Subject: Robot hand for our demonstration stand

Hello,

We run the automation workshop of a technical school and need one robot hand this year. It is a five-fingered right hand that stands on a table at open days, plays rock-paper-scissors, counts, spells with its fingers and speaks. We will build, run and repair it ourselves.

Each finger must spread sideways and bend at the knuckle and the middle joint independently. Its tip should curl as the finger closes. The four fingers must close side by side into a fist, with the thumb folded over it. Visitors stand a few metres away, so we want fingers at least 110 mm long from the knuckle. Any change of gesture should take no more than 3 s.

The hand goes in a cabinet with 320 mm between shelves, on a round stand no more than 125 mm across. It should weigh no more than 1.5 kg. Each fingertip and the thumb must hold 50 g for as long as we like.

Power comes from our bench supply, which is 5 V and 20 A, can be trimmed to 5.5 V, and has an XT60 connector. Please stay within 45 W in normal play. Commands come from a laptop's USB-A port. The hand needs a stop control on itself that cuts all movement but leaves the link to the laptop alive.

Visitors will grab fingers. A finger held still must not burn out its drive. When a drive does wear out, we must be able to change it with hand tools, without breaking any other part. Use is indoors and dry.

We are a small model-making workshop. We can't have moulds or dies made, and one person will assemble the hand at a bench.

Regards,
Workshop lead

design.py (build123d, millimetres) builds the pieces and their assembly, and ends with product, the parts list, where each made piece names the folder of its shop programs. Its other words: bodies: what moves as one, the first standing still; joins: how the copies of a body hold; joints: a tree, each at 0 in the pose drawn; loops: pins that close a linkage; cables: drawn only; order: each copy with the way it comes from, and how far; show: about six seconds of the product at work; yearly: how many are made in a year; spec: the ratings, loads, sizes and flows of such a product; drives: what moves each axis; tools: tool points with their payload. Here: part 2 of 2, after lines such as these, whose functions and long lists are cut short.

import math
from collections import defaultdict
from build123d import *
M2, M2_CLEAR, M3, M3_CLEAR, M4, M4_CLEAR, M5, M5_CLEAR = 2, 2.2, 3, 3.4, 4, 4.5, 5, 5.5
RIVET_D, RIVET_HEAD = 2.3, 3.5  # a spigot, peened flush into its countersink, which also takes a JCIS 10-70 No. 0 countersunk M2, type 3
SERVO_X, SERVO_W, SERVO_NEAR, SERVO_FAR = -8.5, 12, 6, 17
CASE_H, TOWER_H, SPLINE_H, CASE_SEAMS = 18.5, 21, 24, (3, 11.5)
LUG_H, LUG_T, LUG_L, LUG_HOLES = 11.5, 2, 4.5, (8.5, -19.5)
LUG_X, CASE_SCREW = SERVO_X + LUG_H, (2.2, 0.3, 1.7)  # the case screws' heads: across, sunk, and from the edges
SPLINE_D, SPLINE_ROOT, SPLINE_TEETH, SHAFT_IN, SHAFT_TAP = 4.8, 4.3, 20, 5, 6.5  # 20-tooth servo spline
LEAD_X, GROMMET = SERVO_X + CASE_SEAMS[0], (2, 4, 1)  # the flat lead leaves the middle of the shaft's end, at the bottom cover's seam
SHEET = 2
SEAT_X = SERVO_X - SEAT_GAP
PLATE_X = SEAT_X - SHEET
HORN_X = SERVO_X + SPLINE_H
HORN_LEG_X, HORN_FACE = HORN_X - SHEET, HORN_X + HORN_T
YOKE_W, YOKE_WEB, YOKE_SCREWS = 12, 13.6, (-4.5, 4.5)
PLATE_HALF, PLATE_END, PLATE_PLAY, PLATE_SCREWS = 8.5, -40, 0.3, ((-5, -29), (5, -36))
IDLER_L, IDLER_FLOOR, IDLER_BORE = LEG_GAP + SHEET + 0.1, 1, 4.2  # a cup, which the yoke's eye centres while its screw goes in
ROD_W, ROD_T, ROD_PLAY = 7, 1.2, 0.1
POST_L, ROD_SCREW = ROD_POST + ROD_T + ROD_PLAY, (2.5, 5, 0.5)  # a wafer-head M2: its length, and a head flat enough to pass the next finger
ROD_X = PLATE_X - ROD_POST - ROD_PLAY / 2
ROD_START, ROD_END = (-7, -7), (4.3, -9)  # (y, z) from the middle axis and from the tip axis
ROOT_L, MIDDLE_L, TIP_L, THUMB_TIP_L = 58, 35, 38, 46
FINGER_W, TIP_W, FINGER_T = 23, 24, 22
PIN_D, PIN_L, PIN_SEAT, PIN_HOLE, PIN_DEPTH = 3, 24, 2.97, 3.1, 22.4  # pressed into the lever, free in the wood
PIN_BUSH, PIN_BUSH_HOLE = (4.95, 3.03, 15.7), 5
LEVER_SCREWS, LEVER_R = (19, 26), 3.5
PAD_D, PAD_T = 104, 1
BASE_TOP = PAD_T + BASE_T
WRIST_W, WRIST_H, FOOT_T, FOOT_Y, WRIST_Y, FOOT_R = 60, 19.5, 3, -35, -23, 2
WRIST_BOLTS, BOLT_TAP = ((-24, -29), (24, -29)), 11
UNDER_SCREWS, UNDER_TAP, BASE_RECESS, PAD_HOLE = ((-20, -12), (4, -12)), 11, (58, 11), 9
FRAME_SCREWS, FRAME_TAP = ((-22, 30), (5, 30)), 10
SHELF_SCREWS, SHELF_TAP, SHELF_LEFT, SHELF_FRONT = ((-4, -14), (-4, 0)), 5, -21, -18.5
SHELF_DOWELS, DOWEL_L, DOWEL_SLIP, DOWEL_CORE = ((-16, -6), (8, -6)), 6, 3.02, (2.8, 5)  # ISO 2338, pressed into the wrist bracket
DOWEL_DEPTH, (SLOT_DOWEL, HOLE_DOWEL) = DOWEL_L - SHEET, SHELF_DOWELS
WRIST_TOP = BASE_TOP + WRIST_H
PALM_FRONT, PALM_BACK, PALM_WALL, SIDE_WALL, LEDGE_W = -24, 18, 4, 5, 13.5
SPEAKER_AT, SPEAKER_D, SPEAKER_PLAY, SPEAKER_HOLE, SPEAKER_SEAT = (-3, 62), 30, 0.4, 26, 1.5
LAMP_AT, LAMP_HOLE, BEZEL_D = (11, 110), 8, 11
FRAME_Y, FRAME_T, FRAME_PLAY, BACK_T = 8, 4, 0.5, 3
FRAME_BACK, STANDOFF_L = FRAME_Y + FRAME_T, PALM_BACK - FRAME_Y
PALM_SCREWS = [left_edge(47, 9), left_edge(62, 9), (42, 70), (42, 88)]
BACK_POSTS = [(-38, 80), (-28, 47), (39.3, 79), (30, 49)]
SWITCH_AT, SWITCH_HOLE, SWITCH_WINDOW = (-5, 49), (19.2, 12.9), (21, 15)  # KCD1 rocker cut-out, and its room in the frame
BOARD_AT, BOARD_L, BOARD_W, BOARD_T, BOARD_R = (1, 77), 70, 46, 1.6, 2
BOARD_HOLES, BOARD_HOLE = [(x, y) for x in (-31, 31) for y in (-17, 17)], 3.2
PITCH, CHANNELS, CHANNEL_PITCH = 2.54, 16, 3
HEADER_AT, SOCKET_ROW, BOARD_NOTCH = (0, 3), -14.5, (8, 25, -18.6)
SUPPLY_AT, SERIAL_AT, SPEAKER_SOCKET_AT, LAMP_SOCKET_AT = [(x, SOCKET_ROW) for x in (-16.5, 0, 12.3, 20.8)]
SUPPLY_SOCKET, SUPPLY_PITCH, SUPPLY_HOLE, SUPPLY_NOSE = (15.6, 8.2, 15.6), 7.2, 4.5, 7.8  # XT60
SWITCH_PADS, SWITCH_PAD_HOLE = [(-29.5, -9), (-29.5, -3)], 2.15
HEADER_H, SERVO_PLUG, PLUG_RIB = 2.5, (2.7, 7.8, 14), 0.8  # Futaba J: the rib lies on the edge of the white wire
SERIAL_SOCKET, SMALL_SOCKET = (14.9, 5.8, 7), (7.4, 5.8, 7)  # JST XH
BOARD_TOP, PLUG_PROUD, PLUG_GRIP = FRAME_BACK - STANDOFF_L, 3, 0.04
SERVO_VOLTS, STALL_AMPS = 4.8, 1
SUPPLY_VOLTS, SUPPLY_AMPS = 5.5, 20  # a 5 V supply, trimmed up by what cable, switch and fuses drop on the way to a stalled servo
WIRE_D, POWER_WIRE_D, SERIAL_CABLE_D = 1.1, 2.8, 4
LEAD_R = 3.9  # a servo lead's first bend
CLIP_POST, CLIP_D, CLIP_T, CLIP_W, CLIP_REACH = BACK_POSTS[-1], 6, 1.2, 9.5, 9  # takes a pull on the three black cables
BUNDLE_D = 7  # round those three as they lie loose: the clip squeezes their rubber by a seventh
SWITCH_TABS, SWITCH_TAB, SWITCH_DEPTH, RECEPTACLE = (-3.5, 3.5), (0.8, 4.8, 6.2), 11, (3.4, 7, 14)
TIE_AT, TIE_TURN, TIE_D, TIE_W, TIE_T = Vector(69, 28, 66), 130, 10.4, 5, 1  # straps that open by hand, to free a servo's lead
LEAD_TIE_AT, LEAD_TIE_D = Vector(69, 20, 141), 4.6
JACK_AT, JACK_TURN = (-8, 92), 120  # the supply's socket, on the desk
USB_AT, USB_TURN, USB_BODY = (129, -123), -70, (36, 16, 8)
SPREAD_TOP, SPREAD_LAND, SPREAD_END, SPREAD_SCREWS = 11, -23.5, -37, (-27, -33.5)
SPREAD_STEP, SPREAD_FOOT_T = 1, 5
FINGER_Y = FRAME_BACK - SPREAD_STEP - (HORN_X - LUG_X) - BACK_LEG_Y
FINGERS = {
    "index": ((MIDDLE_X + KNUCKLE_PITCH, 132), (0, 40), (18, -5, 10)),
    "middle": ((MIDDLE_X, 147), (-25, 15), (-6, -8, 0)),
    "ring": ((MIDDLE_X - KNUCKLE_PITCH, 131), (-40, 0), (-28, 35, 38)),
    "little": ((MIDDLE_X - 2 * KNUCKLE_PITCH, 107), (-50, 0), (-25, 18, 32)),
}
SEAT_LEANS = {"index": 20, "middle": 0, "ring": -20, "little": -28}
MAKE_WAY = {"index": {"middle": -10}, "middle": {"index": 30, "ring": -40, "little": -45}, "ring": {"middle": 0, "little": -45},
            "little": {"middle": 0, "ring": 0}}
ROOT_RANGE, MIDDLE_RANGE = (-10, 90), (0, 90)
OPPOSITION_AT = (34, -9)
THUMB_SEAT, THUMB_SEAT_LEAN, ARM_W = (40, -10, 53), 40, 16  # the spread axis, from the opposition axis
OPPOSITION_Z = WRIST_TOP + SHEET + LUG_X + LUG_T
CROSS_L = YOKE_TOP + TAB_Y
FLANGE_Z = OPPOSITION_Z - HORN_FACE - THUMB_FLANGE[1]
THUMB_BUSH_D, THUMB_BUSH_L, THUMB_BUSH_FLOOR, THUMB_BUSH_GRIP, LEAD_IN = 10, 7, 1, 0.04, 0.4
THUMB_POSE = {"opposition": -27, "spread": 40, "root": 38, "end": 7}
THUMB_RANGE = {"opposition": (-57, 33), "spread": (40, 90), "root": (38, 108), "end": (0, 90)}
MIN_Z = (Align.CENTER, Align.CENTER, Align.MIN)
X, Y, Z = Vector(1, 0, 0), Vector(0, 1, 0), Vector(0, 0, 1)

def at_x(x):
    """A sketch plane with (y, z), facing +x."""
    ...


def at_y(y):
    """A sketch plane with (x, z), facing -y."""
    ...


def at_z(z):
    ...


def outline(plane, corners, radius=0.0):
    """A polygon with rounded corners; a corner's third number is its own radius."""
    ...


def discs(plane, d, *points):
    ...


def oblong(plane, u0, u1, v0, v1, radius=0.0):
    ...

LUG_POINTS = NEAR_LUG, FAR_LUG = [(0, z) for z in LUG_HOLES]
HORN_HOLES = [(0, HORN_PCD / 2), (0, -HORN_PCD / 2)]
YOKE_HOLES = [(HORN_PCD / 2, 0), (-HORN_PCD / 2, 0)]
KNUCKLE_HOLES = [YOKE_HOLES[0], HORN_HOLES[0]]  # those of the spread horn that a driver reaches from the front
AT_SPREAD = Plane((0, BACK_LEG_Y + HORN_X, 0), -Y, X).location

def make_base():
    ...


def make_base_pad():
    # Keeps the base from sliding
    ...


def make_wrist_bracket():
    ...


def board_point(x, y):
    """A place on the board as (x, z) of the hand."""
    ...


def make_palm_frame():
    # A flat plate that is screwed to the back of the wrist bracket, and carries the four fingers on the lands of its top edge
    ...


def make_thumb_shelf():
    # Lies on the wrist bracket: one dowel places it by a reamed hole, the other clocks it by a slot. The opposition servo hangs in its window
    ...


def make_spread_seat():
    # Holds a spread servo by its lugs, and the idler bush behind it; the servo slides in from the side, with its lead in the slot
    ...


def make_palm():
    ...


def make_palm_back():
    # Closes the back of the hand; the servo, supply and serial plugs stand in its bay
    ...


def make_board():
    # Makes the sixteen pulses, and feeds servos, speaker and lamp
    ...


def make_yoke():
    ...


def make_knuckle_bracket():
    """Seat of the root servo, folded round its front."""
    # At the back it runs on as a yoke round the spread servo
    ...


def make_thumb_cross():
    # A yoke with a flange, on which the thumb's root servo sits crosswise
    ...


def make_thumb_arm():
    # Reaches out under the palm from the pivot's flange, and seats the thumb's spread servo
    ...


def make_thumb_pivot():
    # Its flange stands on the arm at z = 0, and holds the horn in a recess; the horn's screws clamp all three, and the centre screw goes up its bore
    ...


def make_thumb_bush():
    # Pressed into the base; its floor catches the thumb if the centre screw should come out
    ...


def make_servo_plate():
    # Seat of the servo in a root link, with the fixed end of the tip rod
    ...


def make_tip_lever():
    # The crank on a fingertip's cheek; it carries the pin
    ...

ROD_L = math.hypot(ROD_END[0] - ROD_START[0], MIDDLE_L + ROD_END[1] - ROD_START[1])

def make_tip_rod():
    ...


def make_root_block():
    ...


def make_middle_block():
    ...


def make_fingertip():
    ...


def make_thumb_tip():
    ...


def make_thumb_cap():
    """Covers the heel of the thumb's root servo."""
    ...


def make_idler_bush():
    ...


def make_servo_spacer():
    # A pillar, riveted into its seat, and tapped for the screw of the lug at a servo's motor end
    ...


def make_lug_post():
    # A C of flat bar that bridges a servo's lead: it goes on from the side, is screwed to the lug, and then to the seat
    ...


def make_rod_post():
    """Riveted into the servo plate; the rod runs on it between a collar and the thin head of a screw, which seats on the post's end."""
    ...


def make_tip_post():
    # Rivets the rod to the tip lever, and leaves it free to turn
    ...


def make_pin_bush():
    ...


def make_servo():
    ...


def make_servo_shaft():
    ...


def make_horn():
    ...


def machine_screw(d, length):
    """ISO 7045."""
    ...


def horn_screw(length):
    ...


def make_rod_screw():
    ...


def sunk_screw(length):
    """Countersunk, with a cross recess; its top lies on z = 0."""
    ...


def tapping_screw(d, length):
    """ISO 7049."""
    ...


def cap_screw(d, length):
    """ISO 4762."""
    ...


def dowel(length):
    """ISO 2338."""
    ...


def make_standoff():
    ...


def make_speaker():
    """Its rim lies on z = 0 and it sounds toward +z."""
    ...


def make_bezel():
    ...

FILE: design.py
def make_lamp():
    with BuildPart() as part:
        Cylinder(2.5, 8.6, align=MIN_Z)
        fillet(part.edges().sort_by(Axis.Z)[-1], 2.4)
        Cylinder(2.9, 1, align=MIN_Z)
        with Locations((-PITCH / 2, 0, -2), (PITCH / 2, 0, -2)):
            Box(0.5, 0.5, 4)
    return part.part


def make_switch():
    with BuildPart() as part:
        Box(21, 15, 2, align=MIN_Z)
        extrude(oblong(at_z(0), -9.5, 9.5, -6.35, 6.35), -SWITCH_DEPTH)
        extrude(outline(at_y(0), [(-8.3, 2), (8.3, 2), (8.3, 5), (0, 3.2), (-8.3, 3)]), 5, both=True)
        with Locations(*[(x, 0, -SWITCH_DEPTH - SWITCH_TAB[2]) for x in SWITCH_TABS]):
            Box(*SWITCH_TAB, align=MIN_Z)
        with Locations((0, 0, -BACK_T - 0.6)):
            Box(20, 4, 1.2)
    return part.part


def make_receptacle():
    """In its sleeve, for a tab of 4.8 x 0.8; its mouth is at z = 0, and the wire leaves at the top."""
    thick, wide, long = SWITCH_TAB
    with BuildPart() as part:
        Box(*RECEPTACLE, align=MIN_Z)
        fillet(part.edges().filter_by(Axis.Z), 1)
        Box(thick - PLUG_GRIP, wide - PLUG_GRIP, long + 0.5, align=MIN_Z, mode=Mode.SUBTRACT)
    return part.part


def make_cable_clip():
    """Its two tongues lie on z = 0 under the screw, and its loop lies toward +y."""
    r, eye = CLIP_D / 2 + CLIP_T, (CLIP_REACH, CLIP_D / 2 + CLIP_T)
    with BuildPart() as part:
        extrude(oblong(at_z(0), -CLIP_W / 2, CLIP_W / 2, -CLIP_W / 2, CLIP_REACH), 2 * CLIP_T)
        fillet(part.edges().filter_by(Axis.Z).group_by(Axis.Y)[0], 4)
        extrude(discs(at_x(0), 2 * r, eye), CLIP_W / 2, both=True)
        extrude(discs(at_x(0), CLIP_D, eye), CLIP_W / 2, both=True, mode=Mode.SUBTRACT)
        Hole(M3_CLEAR / 2)
    return part.part


def make_servo_header():
    """Ground, plus and pulse, in the order of rising y."""
    with BuildPart() as part:
        Box(PITCH, 3 * PITCH, HEADER_H, align=MIN_Z)
        with GridLocations(PITCH, PITCH, 1, 3):
            Box(0.64, 0.64, HEADER_H + 6, align=MIN_Z)
    return part.part


def make_servo_plug():
    with BuildPart() as part:
        Box(*SERVO_PLUG, align=MIN_Z)
        extrude(oblong(at_z(0), -0.4, 0.4, 0, SERVO_PLUG[1] / 2 + PLUG_RIB), SERVO_PLUG[2] - 4)
        with GridLocations(PITCH, PITCH, 1, 3):
            Box(0.64 - PLUG_GRIP, 0.64 - PLUG_GRIP, 7, align=MIN_Z, mode=Mode.SUBTRACT)
    return part.part


def socket(length, width, height):
    """A shrouded, keyed header that stands on the board."""
    with BuildPart() as part:
        Box(length, width, height, align=MIN_Z)
        extrude(oblong(at_z(2), 0.8 - length / 2, length / 2 - 0.8, 0.8 - width / 2, width / 2 - 0.8), height, mode=Mode.SUBTRACT)
        extrude(oblong(at_z(2), -0.6, 0.6, 0, width), height, mode=Mode.SUBTRACT)
    return part.part


def plug(length, width, height):
    """The plug of that header, with its key, as it sits."""
    with BuildPart() as part:
        with BuildSketch(at_z(2)):
            Rectangle(length - 1.6 + PLUG_GRIP, width - 1.6 + PLUG_GRIP)
        extrude(amount=height + PLUG_PROUD - 2)
        extrude(oblong(at_z(2), -0.5, 0.5, 0, width / 2), height - 2)
    return part.part


def supply_section(z, wall=0.0):
    """The outline of an XT60, or of what lies so far inside it; its bevelled end is minus, and keys it."""
    a, b, bevel = SUPPLY_SOCKET[0] / 2 - wall, SUPPLY_SOCKET[1] / 2 - wall, 2.6 - 0.6 * wall
    return outline(at_z(z), [(-a, -b), (a - bevel, -b), (a, bevel - b), (a, b - bevel), (a - bevel, b), (-a, b)])


def make_supply_socket():
    height = SUPPLY_SOCKET[2]
    with BuildPart() as part:
        extrude(supply_section(0), height)
        extrude(supply_section(height, 1), -SUPPLY_NOSE, mode=Mode.SUBTRACT)
        extrude(discs(at_z(height - SUPPLY_NOSE), 3.5, (-SUPPLY_PITCH / 2, 0), (SUPPLY_PITCH / 2, 0)), SUPPLY_NOSE - 1)
    return part.part


def make_supply_plug():
    """As it sits in its socket."""
    height = SUPPLY_SOCKET[2]
    with BuildPart() as part:
        extrude(supply_section(height), SUPPLY_NOSE)
        extrude(supply_section(height, 1.1), -SUPPLY_NOSE)
        extrude(discs(at_z(height), 3.5 - PLUG_GRIP, (-SUPPLY_PITCH / 2, 0), (SUPPLY_PITCH / 2, 0)), -SUPPLY_NOSE, mode=Mode.SUBTRACT)
    return part.part


def cable_strap(bundle):
    """Hook-and-loop tape, closed on itself; it is twice as thick where its ends overlap."""
    r = bundle / 2
    with BuildPart() as part:
        with Locations((TIE_T / 2, 0)):
            Cylinder(r + 1.5 * TIE_T, TIE_W)
        Hole(r)
    return part.part


def make_usb_plug():
    """The cable enters at x = 0; the shell is that of USB type A."""
    length, width, height = USB_BODY
    with BuildPart() as part:
        extrude(discs(at_x(0), 6, (0, 0)), 8)
        extrude(oblong(at_x(8), -width / 2, width / 2, -height / 2, height / 2, 2), length - 8)
        extrude(oblong(at_x(length), -6, 6, -2.25, 2.25), 12)
        extrude(oblong(at_x(length + 12), -5.6, 5.6, 0, 1.9), -9, mode=Mode.SUBTRACT)
    return part.part


# Where the copies stand, on which body, and how they go together

PLACES, BODIES = defaultdict(list), defaultdict(list, palm=[])
JOINS, JOINTS, LOOPS, DRIVES, SERVO_FRAMES, FRAMES = [], [], [], [], {}, {}
HAND = Location()


def copy_of(piece, body, place=HAND):
    PLACES[piece].append(place)
    BODIES[body].append(f"{piece}-{len(PLACES[piece])}")
    return BODIES[body][-1]


def point(frame, *at):
    return (frame * Pos(*at)).position


def way(frame, direction):
    return point(frame, *direction) - frame.position


def facing(frame, at, direction):
    """The place of a round piece whose +z looks that way."""
    return frame * Plane(at, z_dir=direction).location


def put(copies, frame, direction, travel=30):
    return {"put": copies if isinstance(copies, list) else [copies], "from": list(way(frame, direction)), "travel": travel}


def fit(piece, body, frame, direction, *points, travel=25):
    """The step that brings screws or sleeves in along their axes."""
    return put([copy_of(piece, body, facing(frame, p, direction)) for p in points], frame, direction, travel)


def group(name, steps, frame, direction, travel):
    return [{"group": name, "steps": steps}, put("@" + name, frame, direction, travel)]


def hinge(name, on, moves, frame, limits=None, pose=0):
    JOINTS.append({"name": name, "type": "hinge", "on": on, "moves": moves, "at": list(frame.position), "axis": list(way(frame, X)),
                   **({"range": [a - pose for a in limits]} if limits else {})})


def servo(name, on, moves, frame, turned, limits, pose):
    """The servo of a joint: its case stands in frame, and its shaft in turned."""
    unit = [copy_of("Servo", on, frame), copy_of("Servo shaft", moves, turned)]
    hinge(name, on, moves, frame, limits, pose)
    DRIVES.append({"joint": name, "by": unit, "rated": 0.12, "peak": 0.24, "speed": 400, "brake": False})
    SERVO_FRAMES[name] = frame
    FRAMES[moves] = turned
    return put(unit, frame, X)


def pillar(seat, body, frame):
    """The step that rivets a servo's pillar into its seat."""
    return joined(fit("Servo spacer", body, frame, X, (SEAT_X, *FAR_LUG), travel=5), seat["put"][0], "stake")


def lug_screws(body, frame, *lugs):
    return fit("Screw M2x6", body, frame, X, *[(LUG_X + LUG_T, *p) for p in lugs])


def seated_servo(name, on, moves, frame, angle, limits, pose):
    """A bending servo gets its post over the lead, and is then screwed to the pillar and the seat."""
    unit = [servo(name, on, moves, frame, frame * Rot(angle, 0, 0), limits, pose), put(copy_of("Lug post", on, frame), frame, -Y, 15),
            lug_screws(on, frame, NEAR_LUG)]
    return [*group(f"{name} servo", unit, frame, X, 30), lug_screws(on, frame, FAR_LUG), fit("Sunk screw M2x4", on, frame, -X, (PLATE_X, *NEAR_LUG), travel=10)]


def centre_screw(body, frame):
    return fit("Horn screw M2x5", body, frame, X, (HORN_FACE, 0, 0), travel=30)


def idler(on, frame):
    return [fit("Idler bush", on, frame, -X, (PLATE_X, 0, 0), travel=6), fit("Screw M2x3", on, frame, -X, (PLATE_X - IDLER_FLOOR, 0, 0), travel=7)]


def close_joint(on, body):
    """With the yoke over its servo: horn and screws on one side, the idler bush on the other."""
    frame = FRAMES[body]
    return [put(copy_of("Horn", body, frame), frame, X, 10), centre_screw(body, frame),
            fit("Horn screw M2x4", body, frame, X, *[(HORN_FACE, *h) for h in YOKE_HOLES], travel=10), *idler(on, frame)]


def from_the_side(step, frame, lift):
    """What goes on behind a knuckle's front tab, or under a lead, comes in from the side, and then along its axis."""
    return {"put": step["put"], "path": [list(way(frame, X * lift)), list(way(frame, Z * 30))]}


def block_on_yoke(block, body):
    frame = FRAMES[body]
    return [put(copy_of(block, body, frame), frame, Z), put(copy_of("Yoke", body, frame), frame, -Z),
            fit("Wood screw 2.2x13", body, frame, -Z, *[(x, 0, YOKE_WEB) for x in YOKE_SCREWS], travel=40)]


def root_link(on, body, joint, moves, angle, limits, rod=True, turn=0):
    """A root link with the servo of the next joint in it, put onto the servo before it; one that leans back goes on straight, and is then turned."""
    frame = FRAMES[body]
    end = frame * Pos(0, 0, ROOT_L)
    plate = put(copy_of("Servo plate", body, end), end, X)
    post = [joined(fit("Rod post", body, end, -X, (PLATE_X, *ROD_START)), plate["put"][0], "stake")] if rod else []
    seat = [plate, pillar(plate, body, end), *post, *seated_servo(joint, body, moves, end, angle, limits, angle)]
    link = [*block_on_yoke("Root block", body), *group(body + " servo", seat, end, -X, 35),
            fit("Wood screw 2.2x9.5", body, end, -X, *[(PLATE_X, *p) for p in PLATE_SCREWS])]
    built, step = group(body + " link", link, frame, Z, 40)
    if turn:
        step.update({"turn": {"at": list(frame.position), "axis": list(way(frame, X)), "angle": turn}, "from": list(way(frame * Rot(turn, 0, 0), Z))})
    return [built, step, *close_joint(on, body)]


def tip_bend(middle_bend):
    """The angle that the crossed four-bar linkage gives the fingertip."""
    start = complex(*ROD_START) * complex(math.cos(a := math.radians(-middle_bend)), math.sin(a)) - complex(0, MIDDLE_L)
    crank = complex(*ROD_END)
    between = math.acos((abs(start) ** 2 + abs(crank) ** 2 - ROD_L ** 2) / (2 * abs(start) * abs(crank)))
    return math.degrees(math.atan2(start.imag, start.real) + between - math.atan2(crank.imag, crank.real))


def neighbours_clear(name):
    """A finger has its whole spread once the others lean away from it."""
    return {f"{other} spread": angle - FINGERS[other][2][0] for other, angle in MAKE_WAY[name].items()}


def finger(name, axis, spread_range, pose):
    """The steps that build a finger on the bench, from its spread servo outward, and screw it to the frame."""
    spread, root_bend, middle_bend = pose
    knuckle, root, middle, tip, rod = (f"{name} {link}" for link in ("knuckle", "root", "middle", "tip", "rod"))
    upright = Pos(axis[0], FINGER_Y, axis[1])
    at_root, at_seat = upright * Rot(0, spread, 0), upright * Rot(0, SEAT_LEANS[name] - 90, 0) * AT_SPREAD
    at_horn = at_root * AT_SPREAD
    unit = servo(f"{name} spread", "palm", knuckle, at_seat, at_horn, spread_range, spread)["put"]
    JOINTS[-1].update(axis=list(Y), after=neighbours_clear(name))
    bracket = put(copy_of("Knuckle bracket", knuckle, at_root), at_root, Z)
    steps = [put(copy_of("Spread seat", "palm", at_seat), at_seat, X), put(unit, at_seat, Y), lug_screws("palm", at_seat, *LUG_POINTS),
             *group(f"{name} bracket", [bracket, pillar(bracket, knuckle, at_root)], at_horn, Z, 45),
             from_the_side(put(copy_of("Horn", knuckle, at_horn), at_horn, X), at_horn, 2.9), from_the_side(centre_screw(knuckle, at_horn), at_horn, 6),
             *[from_the_side(fit("Horn screw M2x4", knuckle, at_horn, X, (HORN_FACE, *h)), at_horn, 5) for h in KNUCKLE_HOLES], *idler("palm", at_seat),
             *seated_servo(f"{name} root bend", knuckle, root, at_root, root_bend, ROOT_RANGE, root_bend),
             *root_link(knuckle, root, f"{name} middle bend", middle, middle_bend, MIDDLE_RANGE, turn=max(-root_bend, 0))]

    at_middle = FRAMES[root] * Pos(0, 0, ROOT_L)
    at_tip = FRAMES[tip] = FRAMES[middle] * Pos(0, 0, MIDDLE_L) * Rot(tip_bend(middle_bend), 0, 0)
    end = block_on_yoke("Middle block", middle)
    end.append(joined(fit("Pin bush", middle, at_tip, -X, (PIN_BUSH[2] / 2, 0, 0)), end[0]["put"][0], "glue"))
    steps += [*group(f"{name} end", end, FRAMES[middle], Z, 40), *close_joint(root, middle), put(copy_of("Fingertip", tip, at_tip), at_tip, Z)]

    start, finish, lever_x = point(at_middle, 0, *ROD_START), point(at_tip, 0, *ROD_END), -TIP_W / 2 - SHEET
    at_rod = Plane(start, way(at_middle, X), finish - start).location
    lever = put(copy_of("Tip lever", tip, at_tip), at_tip, -X)
    linkage = [lever, joined(fit("Tip pin", tip, at_tip, X, (lever_x, 0, 0)), lever["put"][0], "press"), put(copy_of("Tip rod", rod, at_rod), at_rod, -X),
               joined(fit("Tip post", tip, at_tip, -X, (lever_x, *ROD_END)), lever["put"][0], "stake")]
    steps += [*group(f"{name} linkage", linkage, at_tip, -X, 30), fit("Wood screw 2.2x9.5", tip, at_tip, -X, *[(lever_x, 0, z) for z in LEVER_SCREWS]),
              fit("Rod screw", root, at_middle, -X, (PLATE_X - POST_L, *ROD_START), travel=10)]
    hinge(f"{name} tip bend", middle, tip, at_tip)
    hinge(f"{name} rod", root, rod, at_rod * Pos(ROD_X - ROD_T / 2, 0, 0))
    LOOPS.append({"between": [rod, tip], "at": list(point(at_tip, ROD_X - ROD_T / 2, *ROD_END)), "axis": list(way(at_tip, X))})
    return [*group(f"{name} finger", steps, at_seat, Z, 80),
            fit("Screw M3x10", "palm", at_seat, -X, *[(LUG_X - SPREAD_STEP - SPREAD_FOOT_T, 0, z) for z in SPREAD_SCREWS])]


def thumb():
    """The steps that mount the opposition servo, and those that build the thumb and put it on."""
    arm, cross, root, tip = (f"thumb {link}" for link in ("arm", "cross", "root", "tip"))
    pose, limits = THUMB_POSE, THUMB_RANGE
    upright, hanging = Pos(*OPPOSITION_AT, 0), Plane((0, 0, OPPOSITION_Z), -Z, X).location
    at_arm = upright * Rot(0, 0, pose["opposition"])
    at_servo, at_horn = upright * hanging, at_arm * hanging
    unit = servo("thumb opposition", "palm", arm, at_servo, at_horn, limits["opposition"], pose["opposition"])["put"]
    JOINTS[-1]["axis"] = list(Z)
    # One screw stands under the lead: it goes in from the side, and a ball-end key leans past the lead into its socket
    near, far = (fit("Screw M2x4", "palm", at_servo, -X, (LUG_X, *p), travel=20) for p in LUG_POINTS)
    mount = [put(unit, HAND, Z), from_the_side(near, at_servo, -4.5), far]
    at_spread = at_arm * Pos(*THUMB_SEAT) * Rot(THUMB_SEAT_LEAN, 0, 0)
    bracket = put(copy_of("Thumb arm", arm, at_arm), at_arm, Z)
    steps = [bracket, pillar(bracket, arm, at_spread), put(copy_of("Thumb pivot", arm, at_arm * Pos(0, 0, FLANGE_Z)), HAND, Z),
             put(copy_of("Horn", arm, at_horn), HAND, Z), fit("Horn screw M2x6", arm, at_horn, -X, *[(HORN_X, *h) for h in HORN_HOLES]),
             *seated_servo("thumb spread", arm, cross, at_spread, pose["spread"] - THUMB_SEAT_LEAN, limits["spread"], pose["spread"])]
    at_root = FRAMES[cross] * Plane((0, 0, CROSS_L), -Y, X).location
    bracket = put(copy_of("Thumb cross", cross, FRAMES[cross]), at_root, X)
    seat = [bracket, pillar(bracket, cross, at_root), *seated_servo("thumb root bend", cross, root, at_root, pose["root"], limits["root"], pose["root"])]
    # The cap is held by double-sided tape, and peels off to free the servo
    seat.append(joined(put(copy_of("Thumb cap", cross, at_root), at_root, -Y), DRIVES[-1]["by"][0], "glue"))
    steps += [*group("thumb knuckle", seat, FRAMES[cross], Z, 40), *close_joint(arm, cross),
              *root_link(cross, root, "thumb end bend", tip, pose["end"], limits["end"], rod=False)]
    steps += [*group("thumb end", block_on_yoke("Thumb tip", tip), FRAMES[tip], Z, 40), *close_joint(root, tip)]
    return mount, [*group("thumb", steps, HAND, -Z, 100), centre_screw(arm, at_horn)]


def joined(step, other, how):
    JOINS.extend([name, other, how] for name in step["put"])
    return step


def on_palm(y, places):
    return [(x, y, z) for x, z in places]


AT_BOARD = Plane((BOARD_AT[0], FRAME_BACK - STANDOFF_L - BOARD_T, BOARD_AT[1]), -X, Y).location
AT_SWITCH, AT_CLIP = (Plane(at, X, Y).location for at in on_palm(PALM_BACK + BACK_T, [SWITCH_AT, CLIP_POST]))
AT_JACK = Pos(*JACK_AT, SUPPLY_SOCKET[1] / 2) * Rot(0, 0, JACK_TURN) * Plane.YZ.location
AT_USB = Pos(*USB_AT, USB_BODY[2] / 2) * Rot(0, 0, USB_TURN)
SOCKETS = [("Supply", SUPPLY_AT), ("Serial", SERIAL_AT), ("Small", SPEAKER_SOCKET_AT), ("Small", LAMP_SOCKET_AT)]
CHANNEL_X = [HEADER_AT[0] + (k - (CHANNELS - 1) / 2) * CHANNEL_PITCH for k in range(CHANNELS)]


def hand():
    """All steps, from the bare frame to the hand on its base."""
    frame, board = copy_of("Palm frame", "palm"), copy_of("Controller board", "palm", AT_BOARD)
    board_holes = [board_point(*h) for h in BOARD_HOLES]
    digits = {name: finger(name, *sizes) for name, sizes in FINGERS.items()}
    thumb_mount, thumb_steps = thumb()

    def on_board(piece, at, z=0):
        return put(copy_of(piece, "palm", AT_BOARD * Pos(*at, BOARD_T + z)), HAND, Y)

    headers, sockets = [on_board("Servo header", (x, HEADER_AT[1])) for x in CHANNEL_X], [on_board(f"{kind} socket", at) for kind, at in SOCKETS]
    soldered = [put(board, HAND, Y), *[joined(step, board, "solder") for step in (*headers, *sockets)]]
    bracket = copy_of("Wrist bracket", "palm", Pos(0, 0, BASE_TOP))
    wrist = [put(bracket, HAND, Z), joined(fit("Shelf dowel", "palm", HAND, Z, *[(*p, WRIST_TOP - DOWEL_DEPTH) for p in SHELF_DOWELS]), bracket, "press"),
             put(copy_of("Thumb shelf", "palm"), HAND, Z), fit("Screw M3x6", "palm", HAND, Z, *[(*p, WRIST_TOP + SHEET) for p in SHELF_SCREWS]), *thumb_mount]
    steps = [put(frame, HAND, Y),
             joined(put([copy_of("Standoff", "palm", facing(HAND, p, -Y)) for p in on_palm(FRAME_BACK, board_holes)], HAND, Y), frame, "press"),
             joined(put([copy_of("Standoff", "palm", facing(HAND, p, Y)) for p in on_palm(FRAME_Y, BACK_POSTS)], HAND, -Y), frame, "press"),
             *group("controller", soldered, HAND, -Y, 50), fit("Screw M3x6", "palm", HAND, -Y, *on_palm(AT_BOARD.position.Y, board_holes)),
             *group("wrist", wrist, HAND, -Z, 50), fit("Screw M4x12", "palm", HAND, Y, *on_palm(FRAME_BACK, FRAME_SCREWS)),
             *[step for name in ("little", "ring", "index", "middle") for step in digits[name]]]

    # With the thumb swung aside, the palm comes off forward by its four screws, and bares the board
    palm, bezel = copy_of("Palm", "palm"), copy_of("Lamp bezel", "palm", facing(HAND, *on_palm(PALM_FRONT, [LAMP_AT]), -Y))
    front = [put(palm, HAND, Y), joined(fit("Speaker", "palm", HAND, -Y, *on_palm(PALM_FRONT + SPEAKER_SEAT, [SPEAKER_AT])), palm, "glue"),
             joined(put(bezel, HAND, -Y), palm, "glue"),
             joined(put(copy_of("Lamp", "palm", Plane(*on_palm(PALM_FRONT + PALM_WALL + 2, [LAMP_AT]), X, -Y).location), HAND, Y), bezel, "glue")]
    steps += [*group("palm front", front, HAND, -Y, 150), fit("Wood screw 2.9x16", "palm", HAND, Y, *on_palm(FRAME_BACK, PALM_SCREWS)), *thumb_steps]

    steps += [joined(on_board("Servo plug", (x, HEADER_AT[1]), HEADER_H), seat["put"][0], "press") for x, seat in zip(CHANNEL_X, headers)]
    steps += [joined(on_board(f"{kind} plug", at), seat["put"][0], "press") for (kind, at), seat in zip(SOCKETS, sockets)]
    back, switch = copy_of("Palm back", "palm"), copy_of("Power switch", "palm", AT_SWITCH)
    receptacles = [copy_of("Tab receptacle", "palm", AT_SWITCH * Pos(x, 0, -SWITCH_DEPTH) * Rot(180, 0, 0)) for x in SWITCH_TABS]
    cover = [put(back, HAND, Y), joined(put(switch, HAND, Y), back, "snap"), joined(put(receptacles, HAND, -Y), switch, "press")]
    steps += [*group("back cover", cover, HAND, Y, 35), put(copy_of("Cable clip", "palm", AT_CLIP), HAND, Y),
              fit("Screw M3x10", "palm", HAND, Y, *on_palm(PALM_BACK + BACK_T, BACK_POSTS[:-1]), point(AT_CLIP, 0, 0, 2 * CLIP_T))]

    # The thumb's pivot finds its bush as the hand is set down. The dowelled shelf keeps it within 0.2 of its place, and the bolts' play takes up 0.25.
    base = copy_of("Base", "palm", Pos(0, 0, PAD_T))
    return [put(base, HAND, Z), joined(fit("Thumb bush", "palm", HAND, Z, (*OPPOSITION_AT, BASE_TOP - THUMB_BUSH_L)), base, "press"),
            *group("hand", steps, HAND, Z, 60),
            fit("Bolt M5x12", "palm", HAND, Z, *[(*p, BASE_TOP + FOOT_T) for p in WRIST_BOLTS], travel=15),
            fit("Screw M4x16", "palm", HAND, -Z, *[(*p, PAD_T + BASE_RECESS[1]) for p in UNDER_SCREWS], travel=35),
            joined(put(copy_of("Base pad", "palm"), HAND, -Z), base, "glue"),
            put([copy_of("Supply jack", "palm", AT_JACK), copy_of("USB plug", "palm", AT_USB)], HAND, Z),
            {"put": [copy_of(tie, "palm", Pos(at) * Rot(0, 0, TIE_TURN)) for tie, at in (("Cable strap", TIE_AT), ("Lead strap", LEAD_TIE_AT))], "in_place": "tied"}]


ORDER = hand()


def wire(d, finish, stations):
    """A cable through stations (body, point, direction); without a direction it runs on smoothly."""
    spots = [Vector(s[1]) for s in stations]
    ways = [Vector(s[2]) if s[2:] else (spots[k + 1] - spots[k]).normalized() + (spots[k] - spots[k - 1]).normalized() for k, s in enumerate(stations)]
    return {"d": d, "finish": finish, "through": [[s[0], list(p), list(w.normalized())] for s, p, w in zip(stations, spots, ways)]}


def on(body, frame, at, direction=None):
    return (body, point(frame, *at), *([way(frame, direction)] if direction else []))


def fixed(*stations):
    return [("palm", s) if len(s) == 3 else ("palm", *s) for s in stations]


def with_thumb(*spots):
    """The part of a loop that swings with the thumb's arm."""
    return [("thumb arm", spot) for spot in spots]


def lead_bend(toward, *angles):
    """Places and directions in a servo's frame, so far round the bend by which its lead leaves the grommet."""
    start = Vector(LEAD_X, 0, SERVO_NEAR + GROMMET[2])
    return [(start + (toward * (1 - math.cos(a)) + Z * math.sin(a)) * LEAD_R, Z * math.cos(a) + toward * math.sin(a)) for a in map(math.radians, angles)]


def servo_lead(joint, body, channel, way_out, stations):
    """The three wires of a servo, side by side from its grommet to its plug; way_out is the first stretch, in the servo's frame."""
    frame, (x, z) = SERVO_FRAMES[joint], board_point(CHANNEL_X[channel], HEADER_AT[1])
    stations = [*[on(body, frame, *station) for station in (*lead_bend(Y, 0), *way_out)], *stations, ("palm", (x, BOARD_TOP + HEADER_H + SERVO_PLUG[2], z), -Y)]
    through, sideways = wire(WIRE_D, "", stations)["through"], way_out[0][0].Y > 0
    ways, across, offsets = [Vector(station[2]) for station in through], way(frame, X if sideways else Y), [way(frame, Y) * WIRE_D]
    for before, along in zip(ways, ways[1:-1]):
        across -= (before + along) * (across.dot(along) / (1 + before.dot(along)))
        offsets.append(across * WIRE_D)
    if sideways:  # the wires are parted here: each makes its own bend, and they go on one above the other
        offsets[1] += offsets[0] / 2
    offsets.append(Z * math.copysign(PITCH, across.Z))
    order = (-1, 0, 1) if across.Z < 0 else (1, 0, -1)
    return [{"d": WIRE_D, "finish": f"{colour} plastic", "through": [[b, list(Vector(p) + o * k), w] for (b, p, w), o in zip(through, offsets)]}
            for k, colour in zip(order, ("white", "red", "black"))]


# The ways out of the servos' seats
THROUGH_NOTCH = [*lead_bend(Y, 90), ((LEAD_X, 14, 2), Y * 0.2 - Z)]
DOWN_THE_BACK = [*lead_bend(Y, 90, 180), ((LEAD_X, 7.2, -SERVO_FAR), -Z)]
UNDER_THE_FOLD = [*DOWN_THE_BACK, ((LEAD_X, 7.2, -21), -Z), ((-8, 11, -28), Y - X * 0.4 - Z * 0.2)]
OVER_THE_SEAT = [(Vector(LEAD_X, 0, SPREAD_TOP), Z), ((-11.5, 0, 16), -X), ((-17.5, 0, 9), -Z)]
OVER_THE_CROSS = [(Vector(LEAD_X, 2.5, 12.5), Y * 0.6 + Z), ((LEAD_X, 10, 21), Y + Z * 0.5)]


def above_plug(channel, y=30):
    """The last bow of a lead that comes down the back of the hand."""
    x, z = board_point(CHANNEL_X[channel], HEADER_AT[1])
    return (x, y, z + 10), -Z


def finger_leads(name, channel, gap, drape, slack=()):
    """The middle servo's lead loops down the back; the root servo's passes the frame at gap; the spread servo's comes down behind its seat."""
    return [*servo_lead(f"{name} middle bend", f"{name} root", channel, THROUGH_NOTCH, fixed(*drape, above_plug(channel))),
            *servo_lead(f"{name} spread", "palm", channel + 1, OVER_THE_SEAT[:2 if slack else 3], fixed(*slack, above_plug(channel + 1, 31))),
            *servo_lead(f"{name} root bend", f"{name} knuckle", channel + 2, UNDER_THE_FOLD, fixed(((gap[0], 7, gap[1]), Y), ((gap[0], 28, gap[1]), Y)))]


def in_tie(angle, direction):
    """A place round the inside of the cable strap."""
    return tuple(TIE_AT + Vector(3, 0).rotate(Axis.Z, angle)), direction


def thumb_lead(joint, body, channel, way_out, stations):
    """Loops round the thumb edge of the palm, up through the strap and over the back to its plug."""
    x, z = board_point(CHANNEL_X[channel], HEADER_AT[1])
    return servo_lead(joint, body, channel, way_out, [*stations, *fixed(in_tie(55 * channel - 50, Z), ((52, 25 + 3 * channel, 93), -X),
                                                                        ((x + 7, 23.5 + 2 * channel, z + 1), -X))])


def in_clip(d, angle):
    """The two ends of a cable's run through the clip, toward the little finger; it is pressed against the loop at this angle."""
    off = Vector(0, (BUNDLE_D - d) / 2 * CLIP_D / BUNDLE_D).rotate(Axis.X, angle)
    return [(tuple(point(AT_CLIP, x, CLIP_REACH + off.Y, CLIP_T + CLIP_D / 2 + off.Z)), -X) for x in (CLIP_W / 2, -CLIP_W / 2)]


def plug_top(at, sizes):
    x, z = board_point(*at)
    return (x, BOARD_TOP + sizes[2] + PLUG_PROUD, z), Y


def pair_from_socket(at, colours, ends):
    """Two wires from a small plug, forward through the notch in the board."""
    (x, y, z), _ = plug_top(at, SMALL_SOCKET)
    notch = BOARD_AT[1] + BOARD_NOTCH[2] - 2.2
    return [wire(WIRE_D, f"{colour} plastic", fixed(((x + dx, y, z), Y), ((x + dx, y + 3.5, (z + notch) / 2), -Z), ((x + dx, y, notch), -Y),
                                                    ((x + dx, -3, notch), -Y), *end))
            for dx, colour, end in zip((PITCH / 2, -PITCH / 2), colours, ends)]

def switch_wire(pad, tab, *stations):
    """Soldered into the board from the front; its bow lets the back cover lift far enough to pull the receptacle off."""
    x, z = board_point(*SWITCH_PADS[pad])
    return wire(POWER_WIRE_D, "red plastic", [*fixed(((x, BOARD_TOP - BOARD_T, z), -Y), *stations),
                                              on("palm", AT_SWITCH, (SWITCH_TABS[tab], 0, -SWITCH_DEPTH - RECEPTACLE[2]), Z)])


def supply_wire(side, *stations):
    """One pole, from the supply plug to the socket that lies on the desk."""
    x, z = board_point(SUPPLY_AT[0] + side * SUPPLY_PITCH / 2, SOCKET_ROW)
    start = (x, BOARD_TOP + SUPPLY_SOCKET[2] + SUPPLY_NOSE, z), Y
    return wire(POWER_WIRE_D, "black rubber", [*fixed(start, *stations), on("palm", AT_JACK, (side * SUPPLY_PITCH / 2, 0, 0), Z)])


def serial_cable(*stations):
    """From its plug straight out through the bay, and on to the USB plug that lies on the desk."""
    (x, _, z), _ = start = plug_top(SERIAL_AT, SERIAL_SOCKET)
    return wire(SERIAL_CABLE_D, "black rubber", [*fixed(start, ((x, PALM_BACK + BACK_T, z), Y), *stations), on("palm", AT_USB, (0, 0, 0), X)])


SPEAKER_TAGS = [((SPEAKER_AT[0] + dx, PALM_FRONT + SPEAKER_SEAT + 3, SPEAKER_AT[1] - 8.5), -Y) for dx in (4, -4)]
LAMP_LEGS = [((LAMP_AT[0] + dx, PALM_FRONT + PALM_WALL + 5.5, LAMP_AT[1] - 0.25), Z) for dx in (PITCH / 2, -PITCH / 2)]
CABLES = [
    *thumb_lead("thumb root bend", "thumb cross", 0, OVER_THE_CROSS, [*with_thumb((88, -32, 56), (83, -10, 52)), *fixed((73, 17, 49))]),
    *thumb_lead("thumb spread", "thumb arm", 1, DOWN_THE_BACK, [*with_thumb((73, -9, 37)), *fixed((76, 22, 38))]),
    *thumb_lead("thumb end bend", "thumb root", 2, THROUGH_NOTCH, [*with_thumb((97, -54, 66), (89, -10, 43)), *fixed((71, 40, 38))]),
    *finger_leads("index", 3, (18, 111), [(55, 11, 164), (66, 16, 152), (tuple(LEAD_TIE_AT - Y * WIRE_D / 2), -Z), (55, 40, 119), (27, 44, 104)],
                  [(52, 35, 151), (64, 27, 150), (tuple(LEAD_TIE_AT + Y * WIRE_D / 2), -Z), (55, 43, 121), (25, 48, 106)]),
    *finger_leads("middle", 6, (-10.5, 120), [(4, 12, 187), (18, 13, 176), (40, 14, 165), (62, 12, 142), (62, 24, 118), (32, 37, 106)]),
    *finger_leads("ring", 9, (-39, 105), [(-52, -7, 167), (-30, 12, 176), (-10, 34, 160), (-6, 38, 122)]),
    *finger_leads("little", 12, (-69, 78), [(-76, 6, 147), (-48, 16, 158), (-26, 37, 147), (-15, 47, 118)]),
    *servo_lead("thumb opposition", "palm", 15, lead_bend(-X, 90, 180),
                fixed(((-8, -8, 62), -X), ((-15.5, -1, 56.4), Y), ((-15.5, 10, 56.4), Y), ((-15.5, 15, 62), Z), ((-15.5, 15, 69), Z), ((-15.5, 20, 74.5), Y),
                      ((-11, 31, 73), Y), ((-16, 37, 76.5), Z * 0.7 - X), ((-21.5, 29, 80), -Y))),
    *pair_from_socket(SPEAKER_SOCKET_AT, ("red", "black"), [[tag] for tag in SPEAKER_TAGS]),
    *pair_from_socket(LAMP_SOCKET_AT, ("black", "red"), [[((x - 32, -9, 70), Z), ((x, y, z - 10), Z), ((x, y, z), Z)] for (x, y, z), _ in LAMP_LEGS]),
    switch_wire(0, 1, ((22, -9, 72), Z * 0.5 - X), ((6, -10, 73), -X - Z * 0.6), ((-1.5, -13, 58), -Z)),
    switch_wire(1, 0, ((22, -9, 79), Z * 0.5 - X), ((2, -9, 79), -X - Z * 0.7), ((-8.5, -13, 58), -Z)),
    supply_wire(-1, ((31, 35, 67), X + Z * 0.6), ((53, 29, 79), X), in_tie(257, -Z), (56, 25, 47), *in_clip(POWER_WIRE_D, 222), ((9, 36, 37), Y - X),
                (2, 62, 20)),
    supply_wire(1, ((25, 38, 69), X + Z * 0.7), ((53, 32, 82), X), in_tie(200, -Z), (56, 28, 46), *in_clip(POWER_WIRE_D, 138), ((8, 38, 40), Y - X),
                (-2, 62, 22)),
    serial_cable(((14, 40, 73), X + Z * 0.7), ((53, 35, 87), X), in_tie(130, -Z), (57, 29, 42), *in_clip(SERIAL_CABLE_D, 0), ((11, 42, 33), Y),
                 ((19, 63, 18), -Z + X * 0.3), ((37, 51, 2), X - Y), (52, 27, 2), (60, 2, 2), (72, -20, 2), (93, -48, 2), (115, -86, 2)),
]


def gesture(seconds, thumb_angles, **fingers):
    move = {f"thumb {joint}": angle - THUMB_POSE[key] for joint, key, angle in zip(("opposition", "spread", "root bend", "end bend"), THUMB_POSE, thumb_angles)}
    for name, (_, _, pose) in FINGERS.items():
        for joint, angle, rest in zip(("spread", "root bend", "middle bend"), fingers.get(name, (0, 0, 0)), pose):
            move[f"{name} {joint}"] = angle - rest
    return {"move": move, "seconds": seconds}


CURLED = (0, ROOT_RANGE[1], MIDDLE_RANGE[1])
FIST = dict.fromkeys(FINGERS, CURLED)
SHOW = [
    gesture(0.9, (30, 60, 40, 0), index=(24, 0, 0), middle=(0, 0, 0), ring=(-24, 0, 0), little=(-45, 0, 0)),  # paper
    gesture(0.6, (30, 85, 45, 10)),
    gesture(0.7, (10, 80, 55, 30), ring=CURLED, little=CURLED),
    gesture(0.5, (0, 80, 60, 60), index=(16, 0, 0), middle=(-14, 0, 0), ring=CURLED, little=CURLED),  # scissors
    gesture(0.4, (15, 70, 55, 30), ring=CURLED, little=CURLED),
    gesture(0.7, (15, 65, 55, 30), **FIST),
    gesture(0.5, (-9, 58, 76, 78), **FIST),  # rock
    gesture(0.4, (15, 65, 55, 30), **FIST),
    gesture(0.7, (0, 60, 45, 10)),
    gesture(0.8, (-35, 50, 85, 70), index=(14, 0, 0), ring=(-14, 0, 0), little=(-28, 0, 0)),  # four
    gesture(0.8, THUMB_POSE.values(), **{name: sizes[2] for name, sizes in FINGERS.items()}),
]


def copies(piece, shape):
    return [place * shape for place in PLACES[piece]]


if __name__ == "__main__":
    assembly = Compound(children=[
        *copies("Base", make_base()),  # Base
        *copies("Base pad", make_base_pad()),  # Base pad
        *copies("Wrist bracket", make_wrist_bracket()),  # Wrist bracket
        *copies("Palm frame", make_palm_frame()),  # Palm frame
        *copies("Thumb shelf", make_thumb_shelf()),  # Thumb shelf
        *copies("Spread seat", make_spread_seat()),  # Spread seat
        *copies("Palm", make_palm()),  # Palm
        *copies("Palm back", make_palm_back()),  # Palm back
        *copies("Controller board", make_board()),  # Controller board
        *copies("Knuckle bracket", make_knuckle_bracket()),  # Knuckle bracket
        *copies("Yoke", make_yoke()),  # Yoke
        *copies("Servo plate", make_servo_plate()),  # Servo plate
        *copies("Root block", make_root_block()),  # Root block
        *copies("Middle block", make_middle_block()),  # Middle block
        *copies("Fingertip", make_fingertip()),  # Fingertip
        *copies("Tip lever", make_tip_lever()),  # Tip lever
        *copies("Tip rod", make_tip_rod()),  # Tip rod
        *copies("Thumb arm", make_thumb_arm()),  # Thumb arm
        *copies("Thumb pivot", make_thumb_pivot()),  # Thumb pivot
        *copies("Thumb bush", make_thumb_bush()),  # Thumb bush
        *copies("Thumb cross", make_thumb_cross()),  # Thumb cross
        *copies("Thumb tip", make_thumb_tip()),  # Thumb tip
        *copies("Thumb cap", make_thumb_cap()),  # Thumb cap
        *copies("Idler bush", make_idler_bush()),  # Idler bush
        *copies("Pin bush", make_pin_bush()),  # Pin bush
        *copies("Servo spacer", make_servo_spacer()),  # Servo spacer
        *copies("Lug post", make_lug_post()),  # Lug post
        *copies("Rod post", make_rod_post()),  # Rod post
        *copies("Tip post", make_tip_post()),  # Tip post
        *copies("Servo", make_servo()),  # Servo
        *copies("Servo shaft", make_servo_shaft()),  # Servo shaft
        *copies("Horn", make_horn()),  # Horn
        *copies("Tip pin", dowel(PIN_L)),  # Tip pin
        *copies("Shelf dowel", dowel(DOWEL_L)),  # Shelf dowel
        *copies("Speaker", make_speaker()),  # Speaker
        *copies("Lamp bezel", make_bezel()),  # Lamp bezel
        *copies("Lamp", make_lamp()),  # Lamp
        *copies("Power switch", make_switch()),  # Power switch
        *copies("Tab receptacle", make_receptacle()),  # Tab receptacle
        *copies("Servo header", make_servo_header()),  # Servo header
        *copies("Servo plug", make_servo_plug()),  # Servo plug
        *copies("Supply socket", make_supply_socket()),  # Supply socket
        *copies("Supply plug", make_supply_plug()),  # Supply plug
        *copies("Serial socket", socket(*SERIAL_SOCKET)),  # Serial socket
        *copies("Serial plug", plug(*SERIAL_SOCKET)),  # Serial plug
        *copies("Small socket", socket(*SMALL_SOCKET)),  # Small socket
        *copies("Small plug", plug(*SMALL_SOCKET)),  # Small plug
        *copies("Cable strap", cable_strap(TIE_D)),  # Cable strap
        *copies("Lead strap", cable_strap(LEAD_TIE_D)),  # Lead strap
        *copies("Cable clip", make_cable_clip()),  # Cable clip
        *copies("Supply jack", make_supply_socket()),  # Supply jack
        *copies("USB plug", make_usb_plug()),  # USB plug
        *copies("Standoff", make_standoff()),  # Standoff
        *copies("Rod screw", make_rod_screw()),  # Rod screw
        *copies("Sunk screw M2x4", sunk_screw(4)),  # Sunk screw M2x4
        *copies("Screw M2x3", machine_screw(2, 3)),  # Screw M2x3
        *copies("Screw M2x4", cap_screw(2, 4)),  # Screw M2x4
        *copies("Screw M2x6", machine_screw(2, 6)),  # Screw M2x6
        *copies("Horn screw M2x4", horn_screw(4)),  # Horn screw M2x4
        *copies("Horn screw M2x5", horn_screw(5)),  # Horn screw M2x5
        *copies("Horn screw M2x6", horn_screw(6)),  # Horn screw M2x6
        *copies("Screw M3x6", machine_screw(3, 6)),  # Screw M3x6
        *copies("Screw M3x10", machine_screw(3, 10)),  # Screw M3x10
        *copies("Screw M4x12", cap_screw(4, 12)),  # Screw M4x12
        *copies("Screw M4x16", cap_screw(4, 16)),  # Screw M4x16
        *copies("Bolt M5x12", cap_screw(5, 12)),  # Bolt M5x12
        *copies("Wood screw 2.2x9.5", tapping_screw(2.2, 9.5)),  # Wood screw 2.2x9.5
        *copies("Wood screw 2.2x13", tapping_screw(2.2, 13)),  # Wood screw 2.2x13
        *copies("Wood screw 2.9x16", tapping_screw(2.9, 16)),  # Wood screw 2.9x16
    ])

SKIN, PALM_SKIN = "#c98663 paint", "#ac7252 paint"
SERVO_NAME = f"micro servo 23 x 12 x 24, metal gears, 0.24 N m at {SERVO_VOLTS} V, {STALL_AMPS} A stalled"


def made(material, finish, *names, **more):
    return {name: {"folder": name.lower().replace(" ", "_"), "material": material, "finish": finish, **more} for name in names}


def bought(name, what, finish, material, grams, **more):
    return {name: {"bought": what, "finish": finish, "material": material, "grams": grams, **more}}


def small_screw(what, length, sunk=0):
    return {"bought": what, "finish": "zinc steel", "material": "steel",
            "threads": [{"male": True, "d": M2, "pitch": 0.4, "from": [0, 0, -sunk], "to": [0, 0, -length]}]}


product = {
    "name": "Five-finger servo robot hand",
    "yearly": 1,
    "pieces": {
        **made("aluminium 6061-T6", "aluminium", "Base", "Wrist bracket", "Palm frame", "Thumb shelf", "Spread seat", "Servo plate", "Lug post", "Tip lever"),
        **made("aluminium 5052-H32", "aluminium", "Knuckle bracket", "Yoke", "Tip rod"),
        **made("aluminium 5052-H32", "aluminium", "Servo spacer", set=True),
        **made("stainless steel 304", "stainless steel", "Thumb arm", "Thumb cross"),  # long and narrow; each carries the whole thumb
        **made("stainless steel 303", "stainless steel", "Thumb pivot"),
        **made("brass C360", "brass", "Idler bush", "Pin bush", "Thumb bush"),
        **made("brass C260", "brass", "Rod post", "Tip post", set=True),
        **made("cherry", SKIN, "Root block", "Middle block", "Fingertip", "Thumb tip", "Thumb cap"),
        **made("cherry", PALM_SKIN, "Palm"),
        **made("plywood", PALM_SKIN, "Palm back"),
        **made("rubber", "black rubber", "Base pad"),
        **made("FR4", "green", "Controller board"),
        **bought("Servo", SERVO_NAME, "black plastic", "ABS", 11),
        **bought("Servo shaft", SERVO_NAME, "brass", "brass", 1, threads=[{"male": False, "d": 2, "pitch": 0.4, "from": [SERVO_X + SPLINE_H, 0, 0],
                                                                           "to": [SERVO_X + SPLINE_H - SHAFT_TAP, 0, 0]}]),
        **bought("Horn", "servo disc horn 20 mm, 20-tooth spline", "white plastic", "PA6", 0.6),
        **bought("Speaker", "loudspeaker 30 mm, 8 ohm, 1 W", "black plastic", "ABS", 6),
        **bought("Lamp bezel", "bezel for a 5 mm LED, 8 mm hole", "grey plastic", "ABS", 0.3),
        "Lamp": {"bought": "LED 5", "finish": "white plastic"},
        **bought("Power switch", "rocker switch KCD1, snap-in, 20 A at 12 V DC", "red plastic", "PA6", 4),
        **bought("Tab receptacle", "insulated push-on receptacle 4.8 x 0.8, 20 A", "red plastic", "PA6", 0.5),
        **bought("Servo header", "pin header 1 x 3, 2.54 mm, 3 A", "black plastic", "PBT-GF30", 0.2),
        **bought("Servo plug", "keyed servo plug, Futaba J, 3 pins, 2.54 mm, 3 A", "black plastic", "PA6", 0.4),
        **bought("Supply socket", "XT60 board connector, male, 2 poles, 30 A", "yellow plastic", "PA6", 3.3),
        **bought("Supply plug", "XT60 plug, female, 2 poles, 30 A", "yellow plastic", "PA6", 3.3),
        **bought("Serial socket", "JST XH header, 5 pins", "white plastic", "PA6", 0.4),
        **bought("Serial plug", "JST XH plug, 5 pins", "white plastic", "PA6", 0.4),
        **bought("Small socket", "JST XH header, 2 pins", "white plastic", "PA6", 0.2),
        **bought("Small plug", "JST XH plug, 2 pins", "white plastic", "PA6", 0.2),
        **bought("Cable strap", "back-to-back hook-and-loop tape, cut to 5 x 55", "black plastic", "PA6", 0.2),
        **bought("Lead strap", "back-to-back hook-and-loop tape, cut to 5 x 30", "black plastic", "PA6", 0.1),
        **bought("Cable clip", f"nylon P-clip {CLIP_D} mm, for an M3 screw", "black plastic", "PA6", 0.5),
        **bought("Supply jack", "XT60 in-line supply socket, male, 2 poles, 30 A", "yellow plastic", "PA6", 3.3),
        **bought("USB plug", "USB-A plug with serial converter, 5 V TTL", "black plastic", "PVC", 8),
        "Tip pin": {"bought": f"ISO2338 {PIN_D}x{PIN_L}"},
        "Shelf dowel": {"bought": f"ISO2338 {PIN_D}x{DOWEL_L}"},
        "Standoff": {"bought": f"STANDOFF M3x{STANDOFF_L}"},
        **{f"Screw {size}": {"bought": f"ISO7045 {size}"} for size in ("M2x3", "M2x6", "M3x6", "M3x10")},
        **{f"Horn screw M2x{length}": small_screw(f"precision pan head screw M2x{length}, JCIS 10-70 No. 0 type 2", length) for length in (4, 5, 6)},
        "Sunk screw M2x4": small_screw("precision countersunk screw M2x4, JCIS 10-70 No. 0 type 3", 4, (RIVET_HEAD - M2) / 2),
        "Rod screw": small_screw("wafer-head screw M2x{}, head {} x {}".format(*ROD_SCREW), ROD_SCREW[0]),
        **{name: {"bought": f"ISO4762 {name.split()[1]}", "finish": "blackened steel"} for name in ("Screw M2x4", "Screw M4x12", "Screw M4x16", "Bolt M5x12")},
        **{f"Wood screw {size}": {"bought": f"TAPPING {size}"} for size in ("2.2x9.5", "2.2x13", "2.9x16")},
    },
    "bodies": dict(BODIES),
    # Every machine screw is set with a medium thread locker that plastics bear, which isn't listed as a join
    "joins": JOINS,
    # The ranges are the controller's limits, one joint at a time; it keeps a finger off its neighbour, and stands the spreads upright for a fist
    "joints": JOINTS,
    "loops": LOOPS,
    "drives": DRIVES,
    # Each tip holds 50 g for any time. A pinch on 100 g takes up to 0.18 N m, between rated and peak torque: the controller allows it for 5 s.
    "tools": [{"on": "Fingertip-1", "at": list(point(FRAMES["index tip"], 0, 0, TIP_L)), "payload_kg": 0.05},
              {"on": "Thumb tip-1", "at": list(point(FRAMES["thumb tip"], 0, 0, THUMB_TIP_L)), "payload_kg": 0.05}],
    # Input: 5.5 V from an outside supply of 20 A that shuts down on overload, by two black cores (1.5 mm2) to the keyed XT60 plug and the main fuse
    #   (10 A, slow, in a holder on the board).
    # Servo rail: 8 A at work, and 16 A for the moment that all sixteen start or stall, at which 4.8 V reach the servos; through the rocker switch
    #   (two red wires, 1.5 mm2), which is the stop switch, and a 2 milliohm shunt to a resettable fuse for each servo (holds 0.5 A, trips at 1 A).
    #   The clamp diode and the bulk capacitor, an aluminium electrolytic, hang on it behind a 2 A fuse of their own.
    # Stall: an amplifier gives the controller the shunt's current at 0.2 V an ampere. While the hand stands, it leaves out each channel's pulse in turn,
    #   and the current's fall is that servo's share. Over 0.5 A for 5 s, the servo is backed off; if it still draws that, its pulse ends and it goes slack.
    #   Should the controller hang, the servo's own fuse opens.
    # Logic rail: 4.7 V, 0.3 A, from the USB cable's own 5 V through a Schottky diode; a second diode, behind a 0.5 A fuse, feeds it from the input.
    #   It stays up when the servos are cut or their supply shuts down.
    # Sixteen servos, 1 A stalled: each has its own bridge and potentiometer inside, and a white-red-black lead (0.1 mm2) to its header, where the
    #   ATmega328P gives its pulse through 470 ohms: channels 0 to 2 and 15 thumb, 3 to 5 index, 6 to 8 middle, 9 to 11 ring, 12 to 14 little. None has a brake.
    # Stop: an input reads the servo rail through a divider. When it falls the pulses end; they come back only on command, one servo after another.
    # Speaker, 0.25 A: a pulse-width output through a MOSFET and a 10 ohm resistor, red-black pair. Lamp, 9 mA: a port pin and a resistor, red-black pair.
    # Poses and speech come from a computer by the thick black cable, from a USB serial converter to the XH plug.
    "cables": CABLES,
    "order": ORDER,
    "show": SHOW,
    "spec": {"grams": 1100, "volts": SUPPLY_VOLTS, "watts": 45},
}
